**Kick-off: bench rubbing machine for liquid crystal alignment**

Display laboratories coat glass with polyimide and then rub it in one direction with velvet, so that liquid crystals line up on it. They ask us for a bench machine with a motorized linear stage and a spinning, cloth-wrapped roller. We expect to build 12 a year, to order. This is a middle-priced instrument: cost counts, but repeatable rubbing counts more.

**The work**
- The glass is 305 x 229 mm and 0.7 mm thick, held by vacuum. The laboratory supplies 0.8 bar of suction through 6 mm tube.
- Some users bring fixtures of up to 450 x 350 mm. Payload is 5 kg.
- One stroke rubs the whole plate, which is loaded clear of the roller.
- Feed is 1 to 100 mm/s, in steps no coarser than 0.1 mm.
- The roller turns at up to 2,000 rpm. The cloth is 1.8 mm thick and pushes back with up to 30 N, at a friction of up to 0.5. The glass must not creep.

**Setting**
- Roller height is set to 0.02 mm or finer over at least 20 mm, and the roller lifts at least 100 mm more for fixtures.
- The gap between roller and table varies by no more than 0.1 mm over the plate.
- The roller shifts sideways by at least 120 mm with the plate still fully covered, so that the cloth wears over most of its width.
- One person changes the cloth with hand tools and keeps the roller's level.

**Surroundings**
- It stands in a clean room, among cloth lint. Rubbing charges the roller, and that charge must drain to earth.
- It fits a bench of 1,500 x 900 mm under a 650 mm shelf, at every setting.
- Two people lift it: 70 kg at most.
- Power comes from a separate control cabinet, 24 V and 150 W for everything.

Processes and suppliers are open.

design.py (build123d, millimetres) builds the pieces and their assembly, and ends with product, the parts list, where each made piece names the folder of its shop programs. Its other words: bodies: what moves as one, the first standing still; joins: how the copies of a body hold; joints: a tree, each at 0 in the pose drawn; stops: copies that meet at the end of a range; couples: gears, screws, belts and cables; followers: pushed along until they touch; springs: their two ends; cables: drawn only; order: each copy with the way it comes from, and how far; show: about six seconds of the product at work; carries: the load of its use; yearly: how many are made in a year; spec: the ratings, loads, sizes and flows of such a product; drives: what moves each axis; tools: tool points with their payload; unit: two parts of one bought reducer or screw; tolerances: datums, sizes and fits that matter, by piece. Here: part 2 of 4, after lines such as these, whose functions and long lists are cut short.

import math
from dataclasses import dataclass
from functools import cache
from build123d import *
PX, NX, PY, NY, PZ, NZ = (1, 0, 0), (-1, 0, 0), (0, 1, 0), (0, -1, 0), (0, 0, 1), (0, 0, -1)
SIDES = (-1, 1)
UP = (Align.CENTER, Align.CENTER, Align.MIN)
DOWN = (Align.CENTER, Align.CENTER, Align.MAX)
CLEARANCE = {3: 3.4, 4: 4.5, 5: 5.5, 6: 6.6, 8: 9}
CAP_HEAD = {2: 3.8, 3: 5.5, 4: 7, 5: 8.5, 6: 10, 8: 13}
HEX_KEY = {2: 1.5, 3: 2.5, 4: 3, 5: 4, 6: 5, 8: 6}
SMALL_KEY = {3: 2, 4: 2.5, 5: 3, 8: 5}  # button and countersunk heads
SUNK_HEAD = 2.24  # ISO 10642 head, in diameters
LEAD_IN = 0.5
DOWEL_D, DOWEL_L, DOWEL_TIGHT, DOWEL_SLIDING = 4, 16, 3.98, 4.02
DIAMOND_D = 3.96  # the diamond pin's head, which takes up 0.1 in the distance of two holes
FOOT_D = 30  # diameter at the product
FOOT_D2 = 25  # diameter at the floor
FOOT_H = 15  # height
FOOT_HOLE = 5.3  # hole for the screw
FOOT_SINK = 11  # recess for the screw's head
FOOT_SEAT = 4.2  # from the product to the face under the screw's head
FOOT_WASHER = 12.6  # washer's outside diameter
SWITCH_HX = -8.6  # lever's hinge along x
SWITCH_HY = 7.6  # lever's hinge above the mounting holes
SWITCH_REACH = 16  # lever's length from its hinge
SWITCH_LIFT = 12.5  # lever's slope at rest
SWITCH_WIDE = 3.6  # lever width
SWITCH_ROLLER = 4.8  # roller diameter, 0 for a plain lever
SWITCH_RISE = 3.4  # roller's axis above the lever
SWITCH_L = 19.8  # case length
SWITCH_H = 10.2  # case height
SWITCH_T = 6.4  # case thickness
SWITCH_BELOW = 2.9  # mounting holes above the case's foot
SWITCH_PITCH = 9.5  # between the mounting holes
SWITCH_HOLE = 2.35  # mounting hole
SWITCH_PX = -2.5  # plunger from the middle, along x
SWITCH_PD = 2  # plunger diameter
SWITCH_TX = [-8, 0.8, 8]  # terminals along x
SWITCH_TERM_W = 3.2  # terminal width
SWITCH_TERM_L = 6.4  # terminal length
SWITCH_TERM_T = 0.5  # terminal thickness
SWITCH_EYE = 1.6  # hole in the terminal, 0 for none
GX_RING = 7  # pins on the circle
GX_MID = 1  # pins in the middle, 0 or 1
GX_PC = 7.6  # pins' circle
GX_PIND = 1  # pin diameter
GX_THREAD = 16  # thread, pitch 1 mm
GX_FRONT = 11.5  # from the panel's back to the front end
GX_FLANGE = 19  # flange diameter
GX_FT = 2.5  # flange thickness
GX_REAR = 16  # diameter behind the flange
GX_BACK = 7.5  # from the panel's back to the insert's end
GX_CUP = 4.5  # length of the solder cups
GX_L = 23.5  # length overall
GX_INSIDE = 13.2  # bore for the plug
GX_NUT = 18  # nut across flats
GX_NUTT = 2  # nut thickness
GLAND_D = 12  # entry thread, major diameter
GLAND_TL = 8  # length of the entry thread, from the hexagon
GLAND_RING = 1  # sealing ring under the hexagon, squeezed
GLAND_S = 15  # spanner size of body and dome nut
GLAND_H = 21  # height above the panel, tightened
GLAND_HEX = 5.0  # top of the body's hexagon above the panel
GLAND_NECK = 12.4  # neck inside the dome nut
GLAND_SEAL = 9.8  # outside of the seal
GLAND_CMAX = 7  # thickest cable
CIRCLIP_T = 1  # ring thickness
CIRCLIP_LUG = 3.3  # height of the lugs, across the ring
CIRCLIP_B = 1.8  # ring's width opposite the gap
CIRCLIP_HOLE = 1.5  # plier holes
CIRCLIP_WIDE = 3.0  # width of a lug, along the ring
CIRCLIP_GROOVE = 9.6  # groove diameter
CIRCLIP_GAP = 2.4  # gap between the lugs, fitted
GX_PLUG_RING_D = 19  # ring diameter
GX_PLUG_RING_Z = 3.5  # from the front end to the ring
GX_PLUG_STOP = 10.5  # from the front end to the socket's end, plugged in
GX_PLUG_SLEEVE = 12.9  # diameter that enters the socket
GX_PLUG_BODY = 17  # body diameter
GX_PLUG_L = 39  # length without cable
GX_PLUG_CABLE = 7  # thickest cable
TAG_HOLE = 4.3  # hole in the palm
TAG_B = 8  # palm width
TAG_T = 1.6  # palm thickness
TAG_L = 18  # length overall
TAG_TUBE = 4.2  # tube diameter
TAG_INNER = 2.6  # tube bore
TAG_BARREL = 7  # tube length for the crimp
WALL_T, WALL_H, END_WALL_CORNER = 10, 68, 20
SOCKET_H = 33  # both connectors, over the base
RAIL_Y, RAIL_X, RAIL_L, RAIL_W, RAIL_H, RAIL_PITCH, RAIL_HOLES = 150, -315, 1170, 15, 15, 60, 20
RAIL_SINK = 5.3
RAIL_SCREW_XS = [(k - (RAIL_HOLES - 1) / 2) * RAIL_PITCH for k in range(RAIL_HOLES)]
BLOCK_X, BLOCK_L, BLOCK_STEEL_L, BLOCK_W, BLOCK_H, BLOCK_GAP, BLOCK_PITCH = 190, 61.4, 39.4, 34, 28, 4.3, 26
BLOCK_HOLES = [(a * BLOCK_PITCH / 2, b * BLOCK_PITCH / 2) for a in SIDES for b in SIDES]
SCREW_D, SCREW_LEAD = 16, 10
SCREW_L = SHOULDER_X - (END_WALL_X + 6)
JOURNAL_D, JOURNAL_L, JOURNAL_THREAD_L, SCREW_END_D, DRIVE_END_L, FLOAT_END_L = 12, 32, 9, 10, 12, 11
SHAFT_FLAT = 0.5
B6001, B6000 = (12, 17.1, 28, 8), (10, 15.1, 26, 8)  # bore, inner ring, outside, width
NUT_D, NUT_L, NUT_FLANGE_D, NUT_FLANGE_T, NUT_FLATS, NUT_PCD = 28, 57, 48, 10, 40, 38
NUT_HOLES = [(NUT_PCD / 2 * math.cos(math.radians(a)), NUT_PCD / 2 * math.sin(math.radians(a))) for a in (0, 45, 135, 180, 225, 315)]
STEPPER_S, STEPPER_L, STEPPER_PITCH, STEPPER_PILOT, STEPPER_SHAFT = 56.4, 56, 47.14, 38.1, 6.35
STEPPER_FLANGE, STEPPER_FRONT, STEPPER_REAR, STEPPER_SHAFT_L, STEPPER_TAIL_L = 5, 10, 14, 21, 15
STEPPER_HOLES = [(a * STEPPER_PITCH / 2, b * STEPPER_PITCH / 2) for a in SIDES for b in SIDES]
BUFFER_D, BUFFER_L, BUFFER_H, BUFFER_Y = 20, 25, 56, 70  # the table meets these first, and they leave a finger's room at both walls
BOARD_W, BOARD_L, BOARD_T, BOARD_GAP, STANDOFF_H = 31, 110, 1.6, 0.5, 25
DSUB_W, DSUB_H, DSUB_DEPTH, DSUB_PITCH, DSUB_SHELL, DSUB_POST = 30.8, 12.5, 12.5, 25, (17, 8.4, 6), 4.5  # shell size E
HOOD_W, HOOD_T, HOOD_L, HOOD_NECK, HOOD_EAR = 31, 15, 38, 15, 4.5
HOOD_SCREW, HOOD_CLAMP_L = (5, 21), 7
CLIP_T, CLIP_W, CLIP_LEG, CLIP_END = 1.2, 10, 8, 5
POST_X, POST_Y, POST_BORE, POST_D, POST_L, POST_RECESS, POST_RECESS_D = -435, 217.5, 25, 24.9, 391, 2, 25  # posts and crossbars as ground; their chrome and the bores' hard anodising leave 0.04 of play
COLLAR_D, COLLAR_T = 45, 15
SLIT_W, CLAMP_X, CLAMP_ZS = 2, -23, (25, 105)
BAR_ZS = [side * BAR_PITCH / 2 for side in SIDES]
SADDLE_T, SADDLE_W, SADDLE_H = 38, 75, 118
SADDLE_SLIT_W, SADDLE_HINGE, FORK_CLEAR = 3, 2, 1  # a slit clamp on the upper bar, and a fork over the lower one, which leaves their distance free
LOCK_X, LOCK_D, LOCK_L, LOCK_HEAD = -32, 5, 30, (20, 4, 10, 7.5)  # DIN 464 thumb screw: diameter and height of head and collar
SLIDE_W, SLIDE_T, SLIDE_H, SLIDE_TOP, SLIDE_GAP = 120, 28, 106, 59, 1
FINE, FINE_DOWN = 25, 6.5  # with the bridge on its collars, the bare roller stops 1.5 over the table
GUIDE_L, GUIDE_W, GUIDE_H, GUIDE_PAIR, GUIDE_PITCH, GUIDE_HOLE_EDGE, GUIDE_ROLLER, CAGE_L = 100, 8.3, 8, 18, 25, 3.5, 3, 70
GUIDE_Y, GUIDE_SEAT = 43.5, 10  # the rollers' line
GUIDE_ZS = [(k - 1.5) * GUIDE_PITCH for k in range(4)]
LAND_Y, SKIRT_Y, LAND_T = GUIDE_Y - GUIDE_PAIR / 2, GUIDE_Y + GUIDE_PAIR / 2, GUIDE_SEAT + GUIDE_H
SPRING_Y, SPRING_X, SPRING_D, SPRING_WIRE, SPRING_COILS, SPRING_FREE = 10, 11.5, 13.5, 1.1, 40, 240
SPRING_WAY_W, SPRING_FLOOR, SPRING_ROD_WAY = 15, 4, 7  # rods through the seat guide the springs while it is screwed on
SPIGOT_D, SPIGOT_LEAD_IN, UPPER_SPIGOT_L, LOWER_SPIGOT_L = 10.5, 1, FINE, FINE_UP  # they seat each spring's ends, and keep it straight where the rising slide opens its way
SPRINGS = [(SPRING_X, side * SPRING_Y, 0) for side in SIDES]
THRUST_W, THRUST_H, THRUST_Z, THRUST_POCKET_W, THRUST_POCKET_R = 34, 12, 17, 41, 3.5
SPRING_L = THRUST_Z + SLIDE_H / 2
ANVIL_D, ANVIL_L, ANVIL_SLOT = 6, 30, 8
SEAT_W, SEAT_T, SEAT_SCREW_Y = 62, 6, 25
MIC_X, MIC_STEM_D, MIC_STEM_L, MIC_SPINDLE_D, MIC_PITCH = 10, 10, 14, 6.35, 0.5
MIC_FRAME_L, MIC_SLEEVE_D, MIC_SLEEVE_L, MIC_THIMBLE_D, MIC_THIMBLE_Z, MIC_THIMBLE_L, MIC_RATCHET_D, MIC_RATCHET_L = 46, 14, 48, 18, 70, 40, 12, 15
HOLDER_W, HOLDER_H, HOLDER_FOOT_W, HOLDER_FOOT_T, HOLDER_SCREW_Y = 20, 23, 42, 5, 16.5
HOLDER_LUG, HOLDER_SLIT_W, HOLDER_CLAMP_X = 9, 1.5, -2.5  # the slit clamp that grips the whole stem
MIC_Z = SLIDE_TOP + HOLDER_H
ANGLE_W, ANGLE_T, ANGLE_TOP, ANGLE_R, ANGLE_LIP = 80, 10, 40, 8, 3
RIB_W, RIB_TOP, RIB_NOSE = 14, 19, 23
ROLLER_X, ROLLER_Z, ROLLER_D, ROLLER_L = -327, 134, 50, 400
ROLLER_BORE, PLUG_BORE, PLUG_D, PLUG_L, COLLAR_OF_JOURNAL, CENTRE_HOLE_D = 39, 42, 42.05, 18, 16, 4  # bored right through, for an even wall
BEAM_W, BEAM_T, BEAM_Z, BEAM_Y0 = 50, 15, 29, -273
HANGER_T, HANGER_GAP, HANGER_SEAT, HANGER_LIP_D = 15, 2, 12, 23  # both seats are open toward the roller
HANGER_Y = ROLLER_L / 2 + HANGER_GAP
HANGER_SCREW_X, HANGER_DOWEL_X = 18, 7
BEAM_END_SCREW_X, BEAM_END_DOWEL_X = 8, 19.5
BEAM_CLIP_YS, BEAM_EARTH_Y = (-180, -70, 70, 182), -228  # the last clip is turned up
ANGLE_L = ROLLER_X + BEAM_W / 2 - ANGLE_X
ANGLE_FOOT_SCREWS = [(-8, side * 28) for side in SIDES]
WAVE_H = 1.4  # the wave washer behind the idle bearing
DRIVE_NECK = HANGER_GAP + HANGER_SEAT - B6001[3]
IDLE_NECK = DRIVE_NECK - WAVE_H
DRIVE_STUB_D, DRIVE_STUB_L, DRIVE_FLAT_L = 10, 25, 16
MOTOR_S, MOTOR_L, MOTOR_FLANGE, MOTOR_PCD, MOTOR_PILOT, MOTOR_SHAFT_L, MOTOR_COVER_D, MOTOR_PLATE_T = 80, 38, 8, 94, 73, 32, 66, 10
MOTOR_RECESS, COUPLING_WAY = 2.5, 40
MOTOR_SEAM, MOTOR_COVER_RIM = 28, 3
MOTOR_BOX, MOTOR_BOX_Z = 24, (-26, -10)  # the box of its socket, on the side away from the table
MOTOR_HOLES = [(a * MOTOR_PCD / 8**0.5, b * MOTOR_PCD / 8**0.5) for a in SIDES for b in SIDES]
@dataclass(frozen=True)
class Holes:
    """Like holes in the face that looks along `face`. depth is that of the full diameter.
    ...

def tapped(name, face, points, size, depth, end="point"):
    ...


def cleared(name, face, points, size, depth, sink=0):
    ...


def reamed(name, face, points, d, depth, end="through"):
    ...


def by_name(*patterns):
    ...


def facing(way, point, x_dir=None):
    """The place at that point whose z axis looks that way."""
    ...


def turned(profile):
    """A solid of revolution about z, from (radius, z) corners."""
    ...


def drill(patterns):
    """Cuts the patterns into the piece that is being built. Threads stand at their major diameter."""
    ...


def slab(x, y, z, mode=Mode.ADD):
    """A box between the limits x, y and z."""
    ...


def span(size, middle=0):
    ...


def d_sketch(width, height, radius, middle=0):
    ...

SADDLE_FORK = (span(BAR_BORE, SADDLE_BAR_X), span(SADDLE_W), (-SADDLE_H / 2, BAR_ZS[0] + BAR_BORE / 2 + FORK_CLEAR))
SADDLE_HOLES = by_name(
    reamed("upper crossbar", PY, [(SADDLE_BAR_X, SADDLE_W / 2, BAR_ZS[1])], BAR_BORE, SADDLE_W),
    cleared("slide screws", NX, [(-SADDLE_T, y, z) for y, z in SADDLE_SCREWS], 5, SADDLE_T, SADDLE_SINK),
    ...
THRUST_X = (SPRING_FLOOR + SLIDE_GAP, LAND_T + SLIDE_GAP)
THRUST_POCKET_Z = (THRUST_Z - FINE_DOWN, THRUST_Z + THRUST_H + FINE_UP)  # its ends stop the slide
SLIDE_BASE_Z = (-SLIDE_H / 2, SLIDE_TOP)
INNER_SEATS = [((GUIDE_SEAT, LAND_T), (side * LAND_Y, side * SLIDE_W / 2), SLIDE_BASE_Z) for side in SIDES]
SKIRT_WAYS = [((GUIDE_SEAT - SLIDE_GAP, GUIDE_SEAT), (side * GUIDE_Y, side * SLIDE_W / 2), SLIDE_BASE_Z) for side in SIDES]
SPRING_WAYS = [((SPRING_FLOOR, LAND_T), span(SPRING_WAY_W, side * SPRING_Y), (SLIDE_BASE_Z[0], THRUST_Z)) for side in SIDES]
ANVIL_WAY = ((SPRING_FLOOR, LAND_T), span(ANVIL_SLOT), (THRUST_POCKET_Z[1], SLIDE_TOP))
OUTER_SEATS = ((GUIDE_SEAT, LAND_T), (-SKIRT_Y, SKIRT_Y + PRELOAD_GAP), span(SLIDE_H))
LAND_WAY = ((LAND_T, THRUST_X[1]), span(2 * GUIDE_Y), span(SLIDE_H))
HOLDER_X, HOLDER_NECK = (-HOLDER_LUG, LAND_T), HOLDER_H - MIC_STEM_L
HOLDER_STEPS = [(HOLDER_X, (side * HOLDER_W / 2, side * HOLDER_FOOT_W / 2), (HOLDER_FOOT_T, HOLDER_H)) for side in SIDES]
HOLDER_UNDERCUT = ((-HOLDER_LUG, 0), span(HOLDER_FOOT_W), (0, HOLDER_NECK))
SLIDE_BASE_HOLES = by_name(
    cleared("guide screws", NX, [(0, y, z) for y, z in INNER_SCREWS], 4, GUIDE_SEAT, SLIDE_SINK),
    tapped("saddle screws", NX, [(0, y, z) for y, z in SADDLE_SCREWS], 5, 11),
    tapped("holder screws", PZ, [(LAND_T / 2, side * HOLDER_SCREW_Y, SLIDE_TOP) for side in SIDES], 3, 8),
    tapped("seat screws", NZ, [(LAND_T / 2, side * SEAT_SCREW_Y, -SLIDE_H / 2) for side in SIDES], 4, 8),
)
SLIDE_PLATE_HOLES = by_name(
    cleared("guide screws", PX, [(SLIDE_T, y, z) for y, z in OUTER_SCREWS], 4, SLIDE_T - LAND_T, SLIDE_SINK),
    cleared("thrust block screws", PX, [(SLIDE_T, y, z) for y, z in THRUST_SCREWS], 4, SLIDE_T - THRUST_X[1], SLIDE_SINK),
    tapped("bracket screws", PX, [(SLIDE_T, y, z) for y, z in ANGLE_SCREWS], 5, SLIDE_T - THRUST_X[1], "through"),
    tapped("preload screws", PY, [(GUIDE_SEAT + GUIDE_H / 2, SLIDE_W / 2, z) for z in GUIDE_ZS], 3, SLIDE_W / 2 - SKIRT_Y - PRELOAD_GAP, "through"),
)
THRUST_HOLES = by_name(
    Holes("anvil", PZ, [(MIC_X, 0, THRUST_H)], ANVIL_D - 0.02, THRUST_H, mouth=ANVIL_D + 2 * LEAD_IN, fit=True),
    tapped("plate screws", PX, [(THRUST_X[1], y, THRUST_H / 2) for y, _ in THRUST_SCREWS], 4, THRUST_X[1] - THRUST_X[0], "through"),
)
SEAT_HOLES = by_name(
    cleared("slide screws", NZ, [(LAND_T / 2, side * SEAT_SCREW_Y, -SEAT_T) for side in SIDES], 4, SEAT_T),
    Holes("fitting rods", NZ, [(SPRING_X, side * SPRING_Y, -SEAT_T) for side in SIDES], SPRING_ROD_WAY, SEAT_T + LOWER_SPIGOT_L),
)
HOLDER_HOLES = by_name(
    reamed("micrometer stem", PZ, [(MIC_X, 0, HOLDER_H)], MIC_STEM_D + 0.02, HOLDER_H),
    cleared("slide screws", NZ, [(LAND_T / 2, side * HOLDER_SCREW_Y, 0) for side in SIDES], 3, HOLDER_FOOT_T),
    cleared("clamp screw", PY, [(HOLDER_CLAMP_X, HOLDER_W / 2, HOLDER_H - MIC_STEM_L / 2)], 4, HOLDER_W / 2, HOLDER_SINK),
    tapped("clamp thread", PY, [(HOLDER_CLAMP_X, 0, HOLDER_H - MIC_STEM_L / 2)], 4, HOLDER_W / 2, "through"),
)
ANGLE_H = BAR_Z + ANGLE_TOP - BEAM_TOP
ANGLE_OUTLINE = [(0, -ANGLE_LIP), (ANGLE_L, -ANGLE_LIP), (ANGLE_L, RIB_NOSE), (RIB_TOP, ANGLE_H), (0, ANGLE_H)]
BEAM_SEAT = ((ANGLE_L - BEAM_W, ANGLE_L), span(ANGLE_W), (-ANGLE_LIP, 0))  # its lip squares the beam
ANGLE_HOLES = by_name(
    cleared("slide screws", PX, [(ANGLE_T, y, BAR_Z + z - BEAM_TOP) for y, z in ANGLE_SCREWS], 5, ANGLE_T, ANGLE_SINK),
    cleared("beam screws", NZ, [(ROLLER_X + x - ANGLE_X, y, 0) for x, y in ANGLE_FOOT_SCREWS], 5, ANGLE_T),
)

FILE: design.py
def make_saddle():
    with BuildPart() as saddle:
        slab((-SADDLE_T, 0), span(SADDLE_W), span(SADDLE_H))
        slab(*SADDLE_FORK, Mode.SUBTRACT)
        drill(SADDLE_HOLES)
        slab((-SADDLE_T, -SADDLE_HINGE), span(SADDLE_W), span(SADDLE_SLIT_W, BAR_ZS[1]), Mode.SUBTRACT)
    return saddle.part


def make_slide_base():
    with BuildPart() as base:
        slab((0, LAND_T), span(SLIDE_W), SLIDE_BASE_Z)
        for box in (*INNER_SEATS, *SKIRT_WAYS, *SPRING_WAYS, ANVIL_WAY):
            slab(*box, Mode.SUBTRACT)
        with BuildSketch(Plane.YZ.offset(SPRING_FLOOR)):
            with Locations((0, sum(THRUST_POCKET_Z) / 2)):
                RectangleRounded(THRUST_POCKET_W, THRUST_POCKET_Z[1] - THRUST_POCKET_Z[0], THRUST_POCKET_R)
        extrude(amount=LAND_T, mode=Mode.SUBTRACT)
        drill(SLIDE_BASE_HOLES)
    return base.part


def make_slide_plate():
    with BuildPart() as plate:
        slab((GUIDE_SEAT, SLIDE_T), span(SLIDE_W), span(SLIDE_H))
        for box in (OUTER_SEATS, LAND_WAY):
            slab(*box, Mode.SUBTRACT)
        drill(SLIDE_PLATE_HOLES)
    return plate.part


def spigots(way, length):
    """Adds one for each spring to the piece that is being built."""
    r = SPIGOT_D / 2
    spigot = turned([(0, 0), (r, 0), (r, length - SPIGOT_LEAD_IN), (r - SPIGOT_LEAD_IN, length), (0, length)])
    with Locations(*[facing(way, p) for p in SPRINGS]):
        add(spigot)


def make_thrust_block():
    with BuildPart() as block:
        slab(THRUST_X, span(THRUST_W), (0, THRUST_H))
        spigots(NZ, UPPER_SPIGOT_L)
        drill(THRUST_HOLES)
    return block.part


def make_spring_seat():
    with BuildPart() as seat:
        slab((0, LAND_T), span(SEAT_W), (-SEAT_T, 0))
        spigots(PZ, LOWER_SPIGOT_L)
        drill(SEAT_HOLES)
    return seat.part


def make_lift_spring():
    with BuildPart() as spring:
        Cylinder(SPRING_D / 2, SPRING_L, align=UP)
        Hole(SPRING_D / 2 - SPRING_WIRE)
    return spring.part


def make_micrometer_holder():
    with BuildPart() as holder:
        slab(HOLDER_X, span(HOLDER_FOOT_W), (0, HOLDER_H))
        for box in (*HOLDER_STEPS, HOLDER_UNDERCUT):
            slab(*box, Mode.SUBTRACT)
        drill(HOLDER_HOLES)
        slab((0, MIC_X), span(HOLDER_W), (HOLDER_NECK - HOLDER_SLIT_W, HOLDER_NECK), Mode.SUBTRACT)  # frees the jaws from the feet
        slab((-HOLDER_LUG, MIC_X), span(HOLDER_SLIT_W), (0, HOLDER_H), Mode.SUBTRACT)
    return holder.part


def make_angle_bracket():
    with BuildPart() as bracket:
        with BuildSketch(Plane.XZ):
            Polygon(*ANGLE_OUTLINE, align=None)
        extrude(amount=ANGLE_W / 2, both=True)
        for side in SIDES:  # a bay at each side leaves the rib
            with BuildSketch(Plane.XZ.offset(side * RIB_W / 2)):
                with Locations((ANGLE_T, ANGLE_T)):
                    RectangleRounded(2 * ANGLE_L, 2 * ANGLE_H, ANGLE_R, align=Align.MIN)
            extrude(amount=side * ANGLE_W, mode=Mode.SUBTRACT)
        slab(*BEAM_SEAT, Mode.SUBTRACT)
        drill(ANGLE_HOLES)
    return bracket.part


# ---------------------------------------------------------------- roller
HANGER_MIDDLE = -HANGER_Y - HANGER_T / 2
BEAM_SINK, PLATE_SINK = 5.5, 5.5
BEAM_HOLES = by_name(
    cleared("hanger screws", PZ, [(side * HANGER_SCREW_X, HANGER_MIDDLE, BEAM_T) for side in SIDES], 5, BEAM_T, BEAM_SINK),
    reamed("hanger dowels", NZ, [(side * HANGER_DOWEL_X, HANGER_MIDDLE, 0) for side in SIDES], DOWEL_SLIDING, 10, "point"),
    tapped("bracket screws", PZ, [(x, y, BEAM_T) for x, y in ANGLE_FOOT_SCREWS], 5, BEAM_T, "through"),
    tapped("motor plate screws", NY, [(side * BEAM_END_SCREW_X, BEAM_Y0, BEAM_T / 2) for side in SIDES], 5, 13),
    reamed("motor plate dowels", NY, [(side * BEAM_END_DOWEL_X, BEAM_Y0, BEAM_T / 2) for side in SIDES], DOWEL_TIGHT, 10, "point"),
    tapped("idle hanger screws", PY, [(side * BEAM_END_SCREW_X, HANGER_Y, BEAM_T / 2) for side in SIDES], 5, 13),
    reamed("idle hanger dowels", PY, [(side * BEAM_END_DOWEL_X, HANGER_Y, BEAM_T / 2) for side in SIDES], DOWEL_TIGHT, 10, "point"),
    tapped("cable clips", NX, [(-BEAM_W / 2, y, BEAM_T / 2) for y in BEAM_CLIP_YS], 4, 7),
    tapped("earth screw", NX, [(-BEAM_W / 2, BEAM_EARTH_Y, BEAM_T / 2)], 4, 8),
)
BEARING_SEAT_HOLES = (
    Holes("journal", NY, [(0, 0, 0)], HANGER_LIP_D, HANGER_T),
    reamed("6001 bearing", NY, [(0, 0, 0)], B6001[2], HANGER_SEAT, "flat"),
)
HANGER_HOLES = by_name(
    *BEARING_SEAT_HOLES,
    tapped("beam screws", PZ, [(side * HANGER_SCREW_X, HANGER_T / 2, BEAM_Z) for side in SIDES], 5, 12),
    reamed("dowels", PZ, [(side * HANGER_DOWEL_X, HANGER_T / 2, BEAM_Z) for side in SIDES], DOWEL_TIGHT, 10, "point"),
)
IDLE_HANGER_HOLES = by_name(
    *BEARING_SEAT_HOLES,
    cleared("beam screws", PY, [(side * BEAM_END_SCREW_X, HANGER_T, BEAM_Z + BEAM_T / 2) for side in SIDES], 5, HANGER_T, PLATE_SINK),
    reamed("dowels", NY, [(side * BEAM_END_DOWEL_X, 0, BEAM_Z + BEAM_T / 2) for side in SIDES], DOWEL_SLIDING, 10, "point"),
)
MOTOR_PLATE_HOLES = by_name(
    reamed("motor pilot", NY, [(0, 0, 0)], MOTOR_PILOT + 0.05, MOTOR_RECESS, "flat"),  # 80 mm motor frame
    Holes("coupling way", NY, [(0, 0, 0)], COUPLING_WAY, MOTOR_PLATE_T),
    tapped("motor screws", NY, [(x, 0, z) for x, z in MOTOR_HOLES], 6, MOTOR_PLATE_T, "through"),
    cleared("beam screws", NY, [(side * BEAM_END_SCREW_X, 0, BEAM_Z + BEAM_T / 2) for side in SIDES], 5, MOTOR_PLATE_T, PLATE_SINK),
    reamed("dowels", NY, [(side * BEAM_END_DOWEL_X, 0, BEAM_Z + BEAM_T / 2) for side in SIDES], DOWEL_SLIDING, MOTOR_PLATE_T),
)


def make_roller_beam():
    with BuildPart() as beam:
        slab(span(BEAM_W), (BEAM_Y0, HANGER_Y), (0, BEAM_T))
        drill(BEAM_HOLES)
    return beam.part


def hanger(holes, height):
    """The face toward the roller lies on y = 0."""
    with BuildPart() as plate:
        with BuildSketch(Plane.XZ):
            Circle(BEAM_W / 2)
            Rectangle(BEAM_W, height, align=(Align.CENTER, Align.MIN))
        extrude(amount=-HANGER_T)
        drill(holes)
    return plate.part


def make_bearing_hanger():
    return hanger(HANGER_HOLES, BEAM_Z)


def make_idle_hanger():
    """It slides off its bearing and the beam's end; the roller then draws out of its coupling, bearings and all, for a new cloth."""
    return hanger(IDLE_HANGER_HOLES, BEAM_Z + BEAM_T)


def make_motor_plate():
    with BuildPart() as plate:
        slab(span(MOTOR_S), (0, MOTOR_PLATE_T), (-MOTOR_S / 2, BEAM_Z + BEAM_T))
        drill(MOTOR_PLATE_HOLES)
    return plate.part


def make_roller_tube():
    with BuildPart() as tube:
        Cylinder(ROLLER_D / 2, ROLLER_L)
        chamfer(tube.edges().filter_by(GeomType.CIRCLE), LEAD_IN)
        Hole(ROLLER_BORE / 2)
        drill(by_name(*[reamed(end, way, [(0, 0, way[2] * ROLLER_L / 2)], PLUG_BORE, PLUG_L, "flat") for end, way in (("idle end", PZ), ("drive end", NZ))]))
    return tube.part


def journal_profile(neck, stub):
    """(radius, z) from the plug's inner end outward; z = 0 is flush with the tube."""
    seat, end = B6001[0] / 2, neck + B6001[3] + LEAD_IN
    corners = [(PLUG_D / 2 - LEAD_IN, -PLUG_L), (PLUG_D / 2, LEAD_IN - PLUG_L), (PLUG_D / 2, 0), (COLLAR_OF_JOURNAL / 2, 0), (COLLAR_OF_JOURNAL / 2, neck), (seat, neck), (seat, end - LEAD_IN), (seat - LEAD_IN, end)]
    if stub:
        corners += [(DRIVE_STUB_D / 2, end), (DRIVE_STUB_D / 2, end + stub - LEAD_IN), (DRIVE_STUB_D / 2 - LEAD_IN, end + stub)]
    return corners


DRIVE_JOURNAL, IDLE_JOURNAL = journal_profile(DRIVE_NECK, DRIVE_STUB_L), journal_profile(IDLE_NECK, 0)
DRIVE_TIP = DRIVE_JOURNAL[-1][1]
DRIVE_FLAT = ((DRIVE_STUB_D / 2 - SHAFT_FLAT, DRIVE_STUB_D / 2), span(DRIVE_STUB_D), (DRIVE_TIP - DRIVE_FLAT_L, DRIVE_TIP))  # for the coupling's set screw


def journal_blank(profile):
    """With the centre hole on which the whole roller is ground."""
    tip = profile[-1][1]
    return turned([(0, -PLUG_L), *profile, (CENTRE_HOLE_D / 2, tip), (0, tip - CENTRE_HOLE_D / 2)])


def make_drive_journal():
    with BuildPart() as journal:
        add(journal_blank(DRIVE_JOURNAL))
        slab(*DRIVE_FLAT, Mode.SUBTRACT)
    return journal.part


def make_idle_journal():
    return journal_blank(IDLE_JOURNAL)


# ---------------------------------------------------------------- bought: fasteners and bearings
@cache
def make_screw(kind, d, length):
    """ISO 4762, 7380, 10642 and 4026 screws; the origin is where the standard measures the length from."""
    r, tip = d / 2, min(0.12 * d, 0.6)
    shank = [(0, -length), (r - tip, -length), (r, tip - length)]
    if kind == "ISO4762":
        head, top, key = [(r, 0), (CAP_HEAD[d] / 2, 0), (CAP_HEAD[d] / 2, 0.9 * d), (CAP_HEAD[d] / 2 - 0.1 * d, d)], d, HEX_KEY[d]
    elif kind == "ISO7380":
        head, top, key = [(r, 0), (0.95 * d, 0), (0.95 * d, 0.08 * d), (0.78 * d, 0.33 * d), (0.52 * d, 0.55 * d)], 0.55 * d, SMALL_KEY[d]
    elif kind == "ISO7380-2":
        head, top, key = [(r, 0), (1.15 * d, 0), (1.15 * d, 0.23 * d), (0.87 * d, 0.23 * d), (0.52 * d, 0.55 * d)], 0.55 * d, SMALL_KEY[d]
    elif kind == "ISO10642":
        head, top, key = [(r, r - SUNK_HEAD * r), (SUNK_HEAD * r, 0)], 0, SMALL_KEY[d]
    else:
        head, top, key = [(r, 0)], 0, r
    with BuildPart() as screw:
        add(turned([*shank, *head, (0, top)]))
        with BuildSketch(Plane.XY.offset(top)):
            RegularPolygon(key / 2, 6, major_radius=False)
        extrude(amount=-0.4 * d, mode=Mode.SUBTRACT)
    return screw.part


def make_dowel(d=DOWEL_D, length=DOWEL_L):
    with BuildPart() as pin:
        Cylinder(d / 2, length, align=UP)
        chamfer(pin.edges().filter_by(GeomType.CIRCLE), d / 10)
    return pin.part


def make_diamond_pin():
    """Its upper half bears at two lands on the x axis only."""
    with BuildSketch() as head:
        Polygon((DOWEL_D * 0.75, 0), (0, DOWEL_D * 0.4), (-DOWEL_D * 0.75, 0), (0, -DOWEL_D * 0.4), align=None)
        Circle(DIAMOND_D / 2, mode=Mode.INTERSECT)
    with BuildPart() as pin:
        add(make_dowel())
        with BuildSketch(Plane.XY.offset(DOWEL_L / 2)):
            Circle(DOWEL_D)
            add(head.sketch, mode=Mode.SUBTRACT)
        extrude(amount=DOWEL_L / 2, mode=Mode.SUBTRACT)
    return pin.part


def ring(bore, outside, width):
    with BuildPart() as part:
        Cylinder(outside / 2, width, align=UP)
        Hole(bore / 2)
    return part.part


def make_inner_ring(bearing):
    return ring(bearing[0], bearing[1], bearing[3])


def make_outer_ring(bearing):
    """With its shields, which lie 0.3 under its faces."""
    _, inner, outside, width = bearing
    a, b, c = inner / 2 + 0.1, outside / 2 - 2.6, outside / 2
    return turned([(a, 0.3), (b, 0.3), (b, 0), (c - 0.3, 0), (c, 0.3), (c, width - 0.3), (c - 0.3, width), (b, width), (b, width - 0.3), (a, width - 0.3)])


def make_hex_nut(d, flats, thick):
    with BuildPart() as nut:
        with BuildSketch():
            RegularPolygon(flats / 2, 6, major_radius=False)
            Circle(d / 2, mode=Mode.SUBTRACT)
        extrude(amount=thick)
    return nut.part


def make_circlip():
    inner = CIRCLIP_GROOVE / 2  # it sits on the groove's floor
    across = CIRCLIP_GAP / 2 + CIRCLIP_WIDE / 2  # from the middle to a plier hole
    with BuildPart() as ring:
        with BuildSketch() as flat:
            with Locations((0, 0.2 * CIRCLIP_B)):
                Circle(inner + 0.8 * CIRCLIP_B)  # off centre: the ring thins towards its lugs
            with Locations((-across, -0.6 * inner), (across, -0.6 * inner)):
                Rectangle(CIRCLIP_WIDE, inner + CIRCLIP_LUG, align=(Align.CENTER, Align.MAX))
            Circle(inner + CIRCLIP_LUG, mode=Mode.INTERSECT)
            Circle(inner, mode=Mode.SUBTRACT)
            Rectangle(CIRCLIP_GAP, inner + 2 * CIRCLIP_LUG, align=(Align.CENTER, Align.MAX), mode=Mode.SUBTRACT)
            fillet(flat.vertices(), 0.15 * CIRCLIP_B)
            down = math.sqrt((inner + CIRCLIP_LUG - CIRCLIP_HOLE) ** 2 - across**2)
            with Locations((-across, -down), (across, -down)):
                Circle(CIRCLIP_HOLE / 2, mode=Mode.SUBTRACT)  # for the pliers
        extrude(amount=CIRCLIP_T)
    return ring.part


def make_wave_washer(outside=B6001[2] + 0.04, inside=HANGER_LIP_D, thick=0.3):
    def crest(radius):
        wave = (WAVE_H - thick) / 2
        turns = [math.radians(10 * k) for k in range(36)]
        return Edge.make_spline([(radius * math.cos(a), radius * math.sin(a), wave + wave * math.cos(3 * a)) for a in turns], periodic=True)

    with BuildPart() as washer:
        extrude(Face.make_surface_from_curves(crest(inside / 2), crest(outside / 2)), amount=thick, dir=PZ)
    return washer.part


def make_rubber_foot():
    with BuildPart() as foot:
        with Locations((0, 0, -FOOT_H / 2)):
            Cone(FOOT_D2 / 2, FOOT_D / 2, FOOT_H)
        fillet(foot.edges().group_by(Axis.Z)[0], 0.08 * FOOT_H + 0.3)
        with Locations((0, 0, -FOOT_H / 2)):
            Cylinder(FOOT_HOLE / 2, FOOT_H, mode=Mode.SUBTRACT)
        with Locations((0, 0, -(FOOT_H + FOOT_SEAT) / 2)):
            Cylinder(FOOT_SINK / 2, FOOT_H - FOOT_SEAT, mode=Mode.SUBTRACT)
        with Locations((0, 0, 0.5 - FOOT_SEAT)):
            Cylinder(FOOT_WASHER / 2, 1, mode=Mode.SUBTRACT)  # the washer, moulded in
    return foot.part


def make_foot_washer():
    with BuildPart() as washer:
        with Locations((0, 0, 0.5 - FOOT_SEAT)):
            Cylinder(FOOT_WASHER / 2, 1)
            Cylinder(FOOT_HOLE / 2, 1, mode=Mode.SUBTRACT)
    return washer.part


def make_buffer_stud():
    return turned([(0, -WALL_T), (2.4, -WALL_T), (3, 0.6 - WALL_T), (3, 0), (BUFFER_D / 2, 0), (BUFFER_D / 2, 2), (0, 2)])


def make_buffer_rubber():
    with BuildPart() as rubber:
        with Locations((0, 0, 2)):
            Cylinder(BUFFER_D / 2, BUFFER_L - 2, align=UP)
        fillet(rubber.edges().group_by(Axis.Z)[-1], 2)
    return rubber.part


def make_cable_clip(d):
    """A nylon P-clip: the cable runs along y above the origin, the screw stands at +x."""
    with BuildPart() as clip:
        with BuildSketch(Plane.XZ):
            Rectangle(d / 2 + CLIP_LEG + CLIP_END, 2 * CLIP_T, align=Align.MIN)
            with Locations((0, d / 2 + CLIP_T)):
                Circle(d / 2 + CLIP_T)
                Circle(d / 2, mode=Mode.SUBTRACT)
        extrude(amount=CLIP_W / 2, both=True)
        fillet(clip.edges().filter_by(Axis.Z).group_by(Axis.X)[-1], 4)
        with Locations((d / 2 + CLIP_LEG, 0)):
            Hole(2.2)
    return clip.part


def make_grommet(hole, bore):
    """A slit sleeve through a wall, with its head on z = 0 and a barb behind the wall."""
    r, b = hole / 2, bore / 2
    return turned([(b, 1.5), (r + 1.5, 1.5), (r + 1.5, 0), (r, 0), (r, -WALL_T), (r + 0.8, -WALL_T), (r - 0.5, -WALL_T - 2), (b, -WALL_T - 2)])


def knurl(d, z, length, grooves):
    """Cuts straight grooves along z into the piece that is being built."""
    with Locations((0, 0, z)), PolarLocations(d / 2, grooves):
        Box(0.6, 0.6, length, rotation=(0, 0, 45), align=UP, mode=Mode.SUBTRACT)


def make_thumb_screw():
    r, (head_d, head_h, collar_d, collar_h) = LOCK_D / 2, LOCK_HEAD
    with BuildPart() as screw:
        add(turned([(0, -LOCK_L), (r - LEAD_IN, -LOCK_L), (r, LEAD_IN - LOCK_L), (r, 0), (collar_d / 2, 0), (collar_d / 2, collar_h), (head_d / 2, collar_h), (head_d / 2, collar_h + head_h), (0, collar_h + head_h)]))
        knurl(head_d, collar_h, head_h, 30)
    return screw.part


COLLAR_SCREW = (-17.5, 6, COLLAR_T / 2)


def make_shaft_collar():
    """A slit clamp collar for a 25 mm shaft."""
    with BuildPart() as collar:
        add(ring(POST_BORE, COLLAR_D, COLLAR_T))
        slab((-COLLAR_D, 0), span(SLIT_W), (0, COLLAR_T), Mode.SUBTRACT)
        with Locations(facing(PY, COLLAR_SCREW)):
            Cylinder(4.5, COLLAR_D, align=UP, mode=Mode.SUBTRACT)
            Cylinder(2.75, COLLAR_SCREW[1], align=DOWN, mode=Mode.SUBTRACT)
            Cylinder(2.5, COLLAR_D, align=DOWN, mode=Mode.SUBTRACT)
    return collar.part


def make_coupling(size, bores):
    """A slit beam coupling along z from 0, with a set screw at +x for each shaft."""
    d, length, inset = size
    with BuildPart() as coupling:
        Cylinder(d / 2, length, align=UP)
        chamfer(coupling.edges().filter_by(GeomType.CIRCLE), LEAD_IN)
        drill(by_name(reamed("load", NZ, [(0, 0, 0)], bores[0] + 0.02, length / 2, "flat"), reamed("motor", PZ, [(0, 0, length)], bores[1] + 0.02, length / 2, "flat")))
        for k in range(4):
            with Locations(Location((0, 0, length / 2 + (k - 1.5) * length / 13), (0, 0, 180 * k))):
                with Locations((d / 4, 0)):
                    Box(d, d, 0.6, mode=Mode.SUBTRACT)
        drill(by_name(tapped("set screws", PX, [(d / 2, 0, z) for z in (inset, length - inset)], 4, d / 2, "cross")))
    return coupling.part


# ---------------------------------------------------------------- bought: guides and ball screw
def rail_section(length, play):
    w, waist, h = RAIL_W / 2 + play, 5.5 + play, RAIL_H
    half = [(w, -play), (w, 0.45 * h), (waist, 0.58 * h), (waist, 0.68 * h), (w, 0.8 * h), (w, 0.95 * h + play), (w - 0.05 * h, h + play)]
    with BuildPart() as bar:
        with BuildSketch(Plane.YZ):
            Polygon(*half, *[(-y, z) for y, z in half[::-1]], align=None)
        extrude(amount=length / 2, both=True)
    return bar.part


def make_profile_rail():
    with BuildPart() as rail:
        add(rail_section(RAIL_L, 0))
        with Locations(*[(x, 0, RAIL_H) for x in RAIL_SCREW_XS]):
            CounterBoreHole(2.25, 3.75, RAIL_SINK)
    return rail.part


def make_guide_block():
    with BuildPart() as block:
        slab(span(BLOCK_STEEL_L), span(BLOCK_W), (BLOCK_GAP, BLOCK_H))
        slab(span(BLOCK_L), span(BLOCK_W - 1), (BLOCK_GAP, BLOCK_H - 1))  # end caps with their wipers
        add(rail_section(BLOCK_L, 0.15), mode=Mode.SUBTRACT)
        with Locations(*[(x, y, BLOCK_H) for x, y in BLOCK_HOLES]):
            Cylinder(2, 5, align=DOWN, mode=Mode.SUBTRACT)
    return block.part


def make_ball_screw():
    """The shoulder at the fixed bearings lies on z = 0, the thread above it."""
    j, e, r, low, top = JOURNAL_D / 2, SCREW_END_D / 2, SCREW_D / 2, -JOURNAL_L - DRIVE_END_L, SCREW_L + FLOAT_END_L
    groove = SCREW_L + B6000[3]
    with BuildPart() as screw:
        add(turned([(0, low), (e - LEAD_IN, low), (e, low + LEAD_IN), (e, -JOURNAL_L), (j - LEAD_IN, -JOURNAL_L), (j, LEAD_IN - JOURNAL_L), (j, 0), (r - LEAD_IN, 0), (r, LEAD_IN), (r, SCREW_L - 0.8), (r - 0.8, SCREW_L),
                    (e, SCREW_L), (e, groove), (4.8, groove), (4.8, groove + 1.1), (e, groove + 1.1), (e, top - LEAD_IN), (e - LEAD_IN, top), (0, top)]))
        slab((e - SHAFT_FLAT, j), span(JOURNAL_D), (low, -JOURNAL_L - 1), Mode.SUBTRACT)
    return screw.part


def make_ball_nut():
    """The flange seats on z = 0, and the body stands above it."""
    with BuildPart() as nut:
        Cylinder(NUT_FLANGE_D / 2, NUT_FLANGE_T, align=DOWN)
        Box(NUT_FLANGE_D, NUT_FLATS, NUT_FLANGE_T, align=DOWN, mode=Mode.INTERSECT)
        with Locations(*NUT_HOLES):
            Hole(CLEARANCE[5] / 2)
        Cylinder(NUT_D / 2, NUT_L - NUT_FLANGE_T, align=UP)
        chamfer(nut.faces().sort_by(Axis.Z)[-1].edges(), 0.8)
        Hole(SCREW_D / 2)
    return nut.part


def make_roller_guide(side):
    """One rail of a crossed roller guide along z; the rollers run on the z axis. The inner rail (-1) is drawn with the caged rollers."""
    with BuildPart() as rail:
        slab(span(GUIDE_H), (side * GUIDE_PAIR / 2, side * (GUIDE_PAIR / 2 - GUIDE_W)), span(GUIDE_L))
        Box(GUIDE_ROLLER + 0.04 * side, GUIDE_ROLLER + 0.04 * side, GUIDE_L, rotation=(0, 0, 45), mode=Mode.SUBTRACT)
        if side < 0:
            Box(GUIDE_ROLLER, GUIDE_ROLLER, CAGE_L, rotation=(0, 0, 45))
        with Locations(*[facing(PX, (0, side * (GUIDE_PAIR / 2 - GUIDE_HOLE_EDGE), z)) for z in GUIDE_ZS]):
            Hole(2)
    return rail.part


# ---------------------------------------------------------------- bought: motors, with the flange on z = 0 and the shaft along +z
def motor_section(side, corner, holes, relief):
    """A square body whose corners are scooped out for the screw heads."""
    with BuildSketch() as section:
        Rectangle(side, side)
        chamfer(section.vertices(), corner)
        for x, y in holes:
            with Locations((x + math.copysign(side / 2 - relief, x), y + math.copysign(side / 2 - relief, y))):
                RectangleRounded(side, side, relief, mode=Mode.SUBTRACT)
    return section.sketch


def stepper_slice(z, length):
    with BuildPart() as part:
        with BuildSketch(Plane.XY.offset(z)):
            add(motor_section(STEPPER_S, 4, STEPPER_HOLES, 4.8))
            Circle(STEPPER_SHAFT / 2 + 0.1, mode=Mode.SUBTRACT)
        extrude(amount=-length)
    return part.part


def make_stepper_caps():
    with BuildPart() as caps:
        with BuildSketch():
            RectangleRounded(STEPPER_S, STEPPER_S, 4)
            with Locations(*STEPPER_HOLES):
                Circle(2.55, mode=Mode.SUBTRACT)
        extrude(amount=-STEPPER_FLANGE)
        Cylinder(STEPPER_PILOT / 2, 1.6, align=UP)
        add(stepper_slice(-STEPPER_FLANGE, STEPPER_FRONT - STEPPER_FLANGE))
        add(stepper_slice(STEPPER_REAR - STEPPER_L, STEPPER_REAR))
        Hole(STEPPER_SHAFT / 2 + 0.1)
        with Locations((0, 0, -STEPPER_L)), GridLocations(30, 30, 2, 2):
            Cylinder(2.8, 2, align=UP, mode=Mode.SUBTRACT)  # the case screws lie in these
    return caps.part


def make_stepper_stator():
    return stepper_slice(-STEPPER_FRONT, STEPPER_L - STEPPER_FRONT - STEPPER_REAR)


def motor_shaft(d, low, top, flats):
    with BuildPart() as shaft:
        with Locations((0, 0, low)):
            Cylinder(d / 2, top - low, align=UP)
        chamfer(shaft.edges().filter_by(GeomType.CIRCLE), 0.4)
        for flat in flats:
            slab((d / 2 - SHAFT_FLAT, d), span(d), flat, Mode.SUBTRACT)
    return shaft.part


def make_stepper_shaft():
    low = -STEPPER_L - STEPPER_TAIL_L
    return motor_shaft(STEPPER_SHAFT, low, STEPPER_SHAFT_L, [(STEPPER_SHAFT_L - 15, STEPPER_SHAFT_L), (low, low + 12)])


MOTOR_SOCKET = Pos(-(MOTOR_S + MOTOR_BOX) / 2, 0, MOTOR_BOX_Z[1] - 2)  # GX16, eight pins


def make_roller_motor():
    with BuildPart() as motor:
        with BuildSketch():
            RectangleRounded(MOTOR_S, MOTOR_S, 5)
            with Locations(*MOTOR_HOLES):
                Circle(3.3, mode=Mode.SUBTRACT)
        extrude(amount=-MOTOR_FLANGE)
        extrude(motor_section(MOTOR_S, 6, MOTOR_HOLES, 7), amount=-MOTOR_L)
        chamfer(motor.faces().sort_by(Axis.Z)[0].edges(), 1.5)
        Cylinder(MOTOR_PILOT / 2, 2, align=UP)
        Cylinder(DRIVE_STUB_D / 2 + 0.1, 2 * (MOTOR_L - 4), mode=Mode.SUBTRACT)
        with BuildSketch(Plane.XY.offset(-MOTOR_SEAM)):  # joint of the frame and the end shield
            add(motor_section(MOTOR_S, 6, MOTOR_HOLES, 7))
            offset(amount=-0.5, mode=Mode.SUBTRACT)
        extrude(amount=-0.6, mode=Mode.SUBTRACT)
        slab((-MOTOR_S / 2 - MOTOR_BOX, -MOTOR_S / 2), span(MOTOR_BOX), MOTOR_BOX_Z)
        with Locations(MOTOR_SOCKET):
            Cylinder(GX_THREAD / 2, GX_FRONT, align=UP)
            Cylinder(GX_INSIDE / 2, GX_FRONT, align=UP, mode=Mode.SUBTRACT)
    return motor.part


def make_roller_motor_cover():
    with BuildPart() as cover:
        with Locations((0, 0, -MOTOR_L)):
            Cylinder(MOTOR_COVER_D / 2, 2, align=DOWN)
        chamfer(cover.faces().sort_by(Axis.Z)[0].edges(), 1)
        with Locations((0, 0, -MOTOR_L - 2)):
            Cylinder(MOTOR_COVER_D / 2 - MOTOR_COVER_RIM, 0.5, align=UP, mode=Mode.SUBTRACT)  # the label's recess
    return cover.part


def make_roller_motor_shaft():
    return motor_shaft(DRIVE_STUB_D, 4.2 - MOTOR_L, MOTOR_SHAFT_L, [(MOTOR_SHAFT_L - 25, MOTOR_SHAFT_L)])


# ---------------------------------------------------------------- bought: micrometer head, whose stem's shoulder lies on z = 0
MIC_TIP = THRUST_Z + ANVIL_L - MIC_Z


def make_micrometer_frame():
    top = MIC_FRAME_L + MIC_SLEEVE_L
    with BuildPart() as frame:
        add(turned([(0, -MIC_STEM_L), (MIC_STEM_D / 2 - LEAD_IN, -MIC_STEM_L), (MIC_STEM_D / 2, LEAD_IN - MIC_STEM_L), (MIC_STEM_D / 2, 0), (7, 0), (9, 2), (9, MIC_FRAME_L), (MIC_SLEEVE_D / 2, MIC_FRAME_L), (MIC_SLEEVE_D / 2, top), (0, top)]))
        Hole(MIC_SPINDLE_D / 2)
        with Locations(facing(NX, (-12, 0, MIC_FRAME_L - 10))):  # the knob of its spindle lock
            Cylinder(2, 4, align=DOWN)
            Cylinder(4, 4, align=UP)
        first = MIC_THIMBLE_Z - FINE_DOWN
        with Locations(*[(MIC_SLEEVE_D / 2, 0, first + k) for k in range(FINE + 1)]):
            Box(0.5, 3, 0.25, mode=Mode.SUBTRACT)  # the millimetre scale
    return frame.part


def make_micrometer_display():
    with BuildPart() as case:
        with BuildSketch(Plane.YZ) as shape:
            Polygon((3, 3), (43, 3), (33, MIC_FRAME_L - 2), (3, MIC_FRAME_L - 2), align=None)
            fillet(shape.vertices().group_by(Axis.Y)[0].sort_by(Axis.X)[-1:] + shape.vertices().group_by(Axis.Y)[-1].sort_by(Axis.X)[-1:], 5)
        extrude(amount=11, both=True)
        chamfer(case.faces().sort_by(Axis.X)[-1].edges(), 1.5)
        Cylinder(9, 3 * MIC_FRAME_L, mode=Mode.SUBTRACT)
        slab((10, 11), (16, 27), (8, 39), Mode.SUBTRACT)
        with Locations(*[facing(PX, (11, 10, z)) for z in (14, 23, 32)]):
            Cylinder(2.5, 0.8, align=UP)  # keys
    return case.part

def make_micrometer_lcd():
    with BuildPart() as glass:
        slab((10, 10.6), (16, 27), (8, 39))
    return glass.part


def make_micrometer_spindle():
    """Spindle, thimble and ratchet."""
    s, r, inner, low = MIC_SPINDLE_D / 2, MIC_THIMBLE_D / 2, MIC_SLEEVE_D / 2 + 0.1, MIC_THIMBLE_Z
    top = low + MIC_THIMBLE_L
    end = top + MIC_RATCHET_L
    with BuildPart() as spindle:
        add(turned([(0, MIC_TIP), (s, MIC_TIP), (s, top - 3), (inner, top - 3), (inner, low), (inner + 0.6, low), (r, low + 6), (r, top - 1), (r - 1, top), (4, top), (4, top + 3),
                    (MIC_RATCHET_D / 2, top + 3), (MIC_RATCHET_D / 2, end - 1), (MIC_RATCHET_D / 2 - 1, end), (0, end)]))
        with Locations((0, 0, low + 1.5)), PolarLocations(inner + 0.92, 50):
            Box(0.5, 0.2, 3.2, rotation=(0, 12, 0), mode=Mode.SUBTRACT)  # 0.01 a division
        knurl(MIC_THIMBLE_D, top - 16, 14, 30)
        knurl(MIC_RATCHET_D, top + 5, MIC_RATCHET_L - 7, 20)
    return spindle.part


# ---------------------------------------------------------------- bought: switches, connectors and fittings
def make_switch_case():
    top = SWITCH_H - SWITCH_BELOW
    with BuildPart() as case:
        with Locations((0, top - SWITCH_H / 2, SWITCH_T / 2)):
            Box(SWITCH_L, SWITCH_H, SWITCH_T)
        chamfer(case.edges().filter_by(Axis.Z), 0.4)
        with Locations((-SWITCH_PITCH / 2, 0, SWITCH_T / 2), (SWITCH_PITCH / 2, 0, SWITCH_T / 2)):
            Cylinder(SWITCH_HOLE / 2, SWITCH_T, mode=Mode.SUBTRACT)
        with Locations((SWITCH_PX, top - 1.4, SWITCH_T / 2)):
            Box(SWITCH_PD + 0.9, 2.8, SWITCH_PD + 0.1, mode=Mode.SUBTRACT)  # the plunger's guide
        with Locations((SWITCH_HX, SWITCH_HY, SWITCH_T / 2)):
            Cylinder(0.65, SWITCH_WIDE + 0.2, mode=Mode.SUBTRACT)  # groove for the lever's hinge
        with BuildSketch(Plane.XY.offset(SWITCH_T - 1.2)):
            with Locations((0, top - SWITCH_H / 2)):
                Rectangle(SWITCH_L, SWITCH_H)
                Rectangle(SWITCH_L - 0.4, SWITCH_H - 0.4, mode=Mode.SUBTRACT)
        extrude(amount=0.15, mode=Mode.SUBTRACT)  # joint of case and cover
    return case.part


def make_switch_lever():
    under = (SWITCH_PX - SWITCH_HX) * math.tan(math.radians(SWITCH_LIFT)) + SWITCH_HY  # the lever's height over the plunger
    foot = SWITCH_H - SWITCH_BELOW - 1
    with BuildPart() as lever:
        with Locations(Location((SWITCH_HX, SWITCH_HY, SWITCH_T / 2), (0, 0, SWITCH_LIFT))):
            Cylinder(0.6, SWITCH_WIDE)  # rolled end, the hinge
            with Locations((SWITCH_REACH / 2, 0, 0)):
                Box(SWITCH_REACH, 0.3, SWITCH_WIDE)
            if SWITCH_ROLLER:
                with Locations((SWITCH_REACH, SWITCH_RISE / 2 + 0.3, SWITCH_WIDE / 2 - 0.15), (SWITCH_REACH, SWITCH_RISE / 2 + 0.3, 0.15 - SWITCH_WIDE / 2)):
                    Box(2, SWITCH_RISE + 0.9, 0.3)  # ears
                with Locations((SWITCH_REACH, SWITCH_RISE, 0)):
                    Cylinder(SWITCH_ROLLER / 2, SWITCH_WIDE - 0.6)
                    Cylinder(0.6, SWITCH_WIDE + 0.4)
        with Locations(Location((SWITCH_PX, (under - 0.1 + foot) / 2, SWITCH_T / 2), (90, 0, 0))):
            Cylinder(SWITCH_PD / 2, under - 0.1 - foot)  # the plunger, which follows the lever
    return lever.part


def make_switch_terminals():
    with BuildPart() as tabs:
        with Locations(*[(x, -SWITCH_BELOW - SWITCH_TERM_L / 2, SWITCH_T / 2) for x in SWITCH_TX]):
            Box(SWITCH_TERM_T, SWITCH_TERM_L, SWITCH_TERM_W)
        if SWITCH_EYE:
            with Locations(*[Location((x, -SWITCH_BELOW - SWITCH_TERM_L + 2.2, SWITCH_T / 2), (0, 90, 0)) for x in SWITCH_TX]):
                Cylinder(SWITCH_EYE / 2, 2, mode=Mode.SUBTRACT)
    return tabs.part


def make_dsub_socket():
    """A right-angled board connector; its flange lies on z = 0 and the shell points to +z."""
    width, height, length = DSUB_SHELL
    with BuildPart() as socket:
        slab(span(DSUB_W), (BOARD_T + STANDOFF_H - SOCKET_H, DSUB_H / 2), (-DSUB_DEPTH, 0))
        extrude(d_sketch(width + 1, height + 1, 2.5), amount=length)
        extrude(d_sketch(width, height, 2), amount=length, mode=Mode.SUBTRACT)
        with GridLocations(DSUB_PITCH, 0, 2, 1):
            Cylinder(1.5, 6, align=DOWN, mode=Mode.SUBTRACT)
    return socket.part


def make_jack_post():
    with BuildPart() as post:
        with BuildSketch():
            RegularPolygon(2.5, 6, major_radius=False, rotation=30)
        extrude(amount=DSUB_POST)
        Cylinder(1.5, 6.5, align=DOWN)
        with Locations((0, 0, DSUB_POST)):
            Cylinder(1.5, 4.1, align=DOWN, mode=Mode.SUBTRACT)
    return post.part


def make_dsub_plug():
    """With its metal hood; its flange lies on z = 0, and the cable leaves at +z."""
    width, height, length = DSUB_SHELL
    with BuildPart() as plug:
        with BuildSketch(Plane.XZ) as outline:
            half = [(HOOD_W / 2, 0), (HOOD_W / 2, 20), (HOOD_NECK / 2, 30), (HOOD_NECK / 2, HOOD_L)]
            Polygon(*half, *[(-x, z) for x, z in half[::-1]], align=None)
        extrude(amount=HOOD_T / 2, both=True)
        chamfer(plug.faces().filter_by(Axis.Y).edges(), 1)
        with BuildSketch(Plane.XZ):  # joint of the hood's halves
            add(outline.sketch)
            offset(amount=-0.3, mode=Mode.SUBTRACT)
        extrude(amount=0.2, both=True, mode=Mode.SUBTRACT)
        slab(span(HOOD_NECK), (HOOD_T / 2 - 0.4, HOOD_T), span(0.5, HOOD_L - HOOD_CLAMP_L), Mode.SUBTRACT)  # joint of the cable clamp
        heads = [(side * x, HOOD_T / 2 - 1.5, z) for x, z in (HOOD_SCREW, (3.5, HOOD_L - HOOD_CLAMP_L / 2)) for side in SIDES]
        with Locations(*[facing(PY, at) for at in heads]):  # the sunk screws of hood and clamp
            Cylinder(2.2, 1.5, align=UP, mode=Mode.SUBTRACT)
            Cylinder(1.8, 1.3, align=UP)
            with Locations((0, 0, 1.3)):
                Box(3.6, 0.6, 0.6, align=DOWN, mode=Mode.SUBTRACT)
        extrude(d_sketch(width - 0.1, height - 0.1, 2), amount=-length)
        for side in SIDES:
            slab((side * 9.3, side * HOOD_W), span(7), (HOOD_EAR, HOOD_L), Mode.SUBTRACT)  # ways to the locking screws
            slab(span(14), (side * (HOOD_T / 2 - 0.5), side * HOOD_T), (7, 15), Mode.SUBTRACT)  # finger grips
        with GridLocations(DSUB_PITCH, 0, 2, 1):
            Hole(1.7)
        with Locations((0, 0, HOOD_L)):
            Cylinder(4.2, 8, align=DOWN, mode=Mode.SUBTRACT)
    return plug.part


def make_gx_shell():
    with BuildPart() as shell:
        with BuildSketch(Plane.XY.offset(-GX_BACK)):
            Circle(GX_REAR / 2)
        extrude(amount=GX_BACK)
        with BuildSketch(Plane.XY.offset(-GX_FT)):
            Circle(GX_FLANGE / 2)
        extrude(amount=GX_FT)
        with BuildSketch():
            Circle(GX_THREAD / 2)
        extrude(amount=GX_FRONT)
        chamfer(shell.faces().sort_by(Axis.Z)[-1].edges(), 0.4)
        Cylinder(GX_INSIDE / 2, 3 * GX_L, mode=Mode.SUBTRACT)
        with Locations((0, GX_INSIDE / 2, 0)):  # the slot for the plug's key
            Box(2.2, 1.2, GX_FRONT + 1, align=(Align.CENTER, Align.CENTER, Align.MIN), mode=Mode.SUBTRACT)
    return shell.part


def make_gx_insert():
    with BuildPart() as insert:
        with Locations((0, 0, -GX_BACK)):
            Cylinder(GX_INSIDE / 2 - 0.03, GX_BACK + 1, align=(Align.CENTER, Align.CENTER, Align.MIN))
        with PolarLocations(GX_PC / 2, GX_RING, start_angle=90 + 180 / GX_RING):
            Cylinder(GX_PIND / 2 + 0.03, 3 * GX_L, mode=Mode.SUBTRACT)
        if GX_MID:
            Cylinder(GX_PIND / 2 + 0.03, 3 * GX_L, mode=Mode.SUBTRACT)
    return insert.part


def make_gx_pins():
    with BuildPart() as pins:
        with BuildSketch(Plane.XY.offset(-GX_BACK - GX_CUP)) as ends:
            with PolarLocations(GX_PC / 2, GX_RING, start_angle=90 + 180 / GX_RING):
                Circle(GX_PIND / 2)
            if GX_MID:
                Circle(GX_PIND / 2)
        extrude(amount=GX_L - 2)
        chamfer(pins.faces().group_by(Axis.Z)[-1].edges(), 0.2 * GX_PIND)
        with BuildSketch(Plane.XY.offset(-GX_BACK - GX_CUP)):  # hollow ends for the solder
            with PolarLocations(GX_PC / 2, GX_RING, start_angle=90 + 180 / GX_RING):
                Circle(0.32 * GX_PIND)
            if GX_MID:
                Circle(0.32 * GX_PIND)
        extrude(amount=GX_CUP - 0.5, mode=Mode.SUBTRACT)
    return pins.part


def make_gx_nut():
    with BuildPart() as nut:
        with BuildSketch(Plane.XY.offset(2)):
            RegularPolygon(GX_NUT / 2, 6, major_radius=False)
            Circle(GX_THREAD / 2 + 0.04, mode=Mode.SUBTRACT)
        extrude(amount=GX_NUTT)
    return nut.part


def make_gx_plug():
    back = GX_PLUG_STOP + 3.7
    with BuildPart() as body:
        Cylinder(GX_PLUG_SLEEVE / 2, back, align=UP)
        with Locations((0, 0, GX_PLUG_STOP + 0.2)):  # keeps the ring on
            Cylinder(GX_PLUG_SLEEVE / 2 + 0.7, 1.3, align=UP)
        add(turned([(0, back), (GX_PLUG_BODY / 2, back), (GX_PLUG_BODY / 2, GX_PLUG_L - 11), (GX_PLUG_CABLE / 2 + 2, GX_PLUG_L - 8), (GX_PLUG_CABLE / 2 + 2, GX_PLUG_L), (0, GX_PLUG_L)]))
        with Locations((0, 0, GX_PLUG_L - 3.5)):  # the clamp that grips the cable and its screen
            Box(5, GX_PLUG_BODY, 5)
        with Locations((0, 0, back)):
            Cylinder(GX_PLUG_CABLE / 2, GX_PLUG_L, align=UP, mode=Mode.SUBTRACT)
    return body.part


def make_gx_plug_ring():
    with BuildPart() as ring:
        with BuildSketch(Plane.XY.offset(GX_PLUG_RING_Z)):
            Circle(GX_PLUG_RING_D / 2)
            with PolarLocations(GX_PLUG_RING_D / 2, 30):  # the grip
                Rectangle(0.7, 0.8, mode=Mode.SUBTRACT)
        extrude(amount=GX_PLUG_STOP + 3.6 - GX_PLUG_RING_Z)
        Cylinder(GX_THREAD / 2 + 0.04, GX_PLUG_STOP + 1.5, align=UP, mode=Mode.SUBTRACT)
        Cylinder(GX_PLUG_SLEEVE / 2 + 0.1, 3 * GX_PLUG_L, mode=Mode.SUBTRACT)
    return ring.part


def make_earth_tag():
    end = TAG_L - TAG_B / 2
    with BuildPart() as lug:
        with BuildSketch():
            Circle(TAG_B / 2)
            with Locations((TAG_B / 4, 0)):
                Rectangle(TAG_B / 2 + 0.2, TAG_B)
            Circle(TAG_HOLE / 2, mode=Mode.SUBTRACT)
        extrude(amount=TAG_T)
        with BuildSketch(Plane.YZ.offset(TAG_B / 2)):  # the flat palm opens into the tube
            with Locations((0, TAG_T / 2)):
                RectangleRounded(TAG_B, TAG_T, 0.2 * TAG_T)
        with BuildSketch(Plane.YZ.offset(end - TAG_BARREL)):
            with Locations((0, TAG_TUBE / 2)):
                RectangleRounded(TAG_TUBE, TAG_TUBE, TAG_TUBE / 2 - 0.02)
        loft()
        with BuildSketch(Plane.YZ.offset(end - TAG_BARREL)):
            with Locations((0, TAG_TUBE / 2)):
                Circle(TAG_TUBE / 2)
                Circle(TAG_INNER / 2, mode=Mode.SUBTRACT)
        extrude(amount=TAG_BARREL)
    return lug.part


def make_standoff(d, flats, height, stud):
    with BuildPart() as standoff:
        with BuildSketch():
            RegularPolygon(flats / 2, 6, major_radius=False, rotation=30)
        extrude(amount=height)
        Cylinder(d / 2, stud, align=DOWN)
        with Locations((0, 0, height)):
            Cylinder(d / 2, stud, align=DOWN, mode=Mode.SUBTRACT)
    return standoff.part


def gland_hexagon(s, z, h):
    with BuildPart() as hexagon:
        with Locations((0, 0, z)):
            Cylinder(0.578 * s, h, align=(Align.CENTER, Align.CENTER, Align.MIN))
        chamfer(hexagon.faces().sort_by(Axis.Z)[-1].edges(), 0.05 * s)
        with BuildSketch(Plane.XY.offset(z)):
            RegularPolygon(s / 2, 6, major_radius=False)
        extrude(amount=h, mode=Mode.INTERSECT)
    return hexagon.part


def make_gland_body():
    r, top, end = GLAND_D / 2, 0.66 * GLAND_H, GLAND_RING - GLAND_TL
    with BuildPart() as body:
        add(gland_hexagon(GLAND_S, GLAND_RING, GLAND_HEX - GLAND_RING))
        with BuildSketch(Plane.XZ):  # entry thread below, neck for the dome nut above
            Polygon((0, end), (r - 0.7, end), (r, end + 0.7), (r, GLAND_RING + 0.5), (GLAND_NECK / 2, GLAND_RING + 0.5), (GLAND_NECK / 2, top), (0, top), align=None)
        revolve(axis=Axis.Z)
        with BuildSketch(Plane.XZ):  # cable bore, and the pocket of the seal
            Polygon((0, -GLAND_TL - 1), (GLAND_CMAX / 2 + 0.4, -GLAND_TL - 1), (GLAND_CMAX / 2 + 0.4, GLAND_HEX), (GLAND_SEAL / 2, GLAND_HEX), (GLAND_SEAL / 2, top + 1), (0, top + 1), align=None)
        revolve(axis=Axis.Z, mode=Mode.SUBTRACT)
    return body.part


def make_gland_seal():
    with BuildPart() as seal:
        with BuildSketch(Plane.XZ):
            Polygon((GLAND_CMAX / 2, GLAND_HEX), (GLAND_SEAL / 2 - 0.05, GLAND_HEX), (GLAND_SEAL / 2 - 0.05, 0.7 * GLAND_H), (GLAND_CMAX / 2 + 0.6, 0.93 * GLAND_H), (GLAND_CMAX / 2, 0.93 * GLAND_H), align=None)
        revolve(axis=Axis.Z)
        with BuildSketch():  # the sealing ring under the hexagon
            Circle(GLAND_S / 2)
            Circle(GLAND_D / 2 + 0.1, mode=Mode.SUBTRACT)
        extrude(amount=GLAND_RING)
    return seal.part
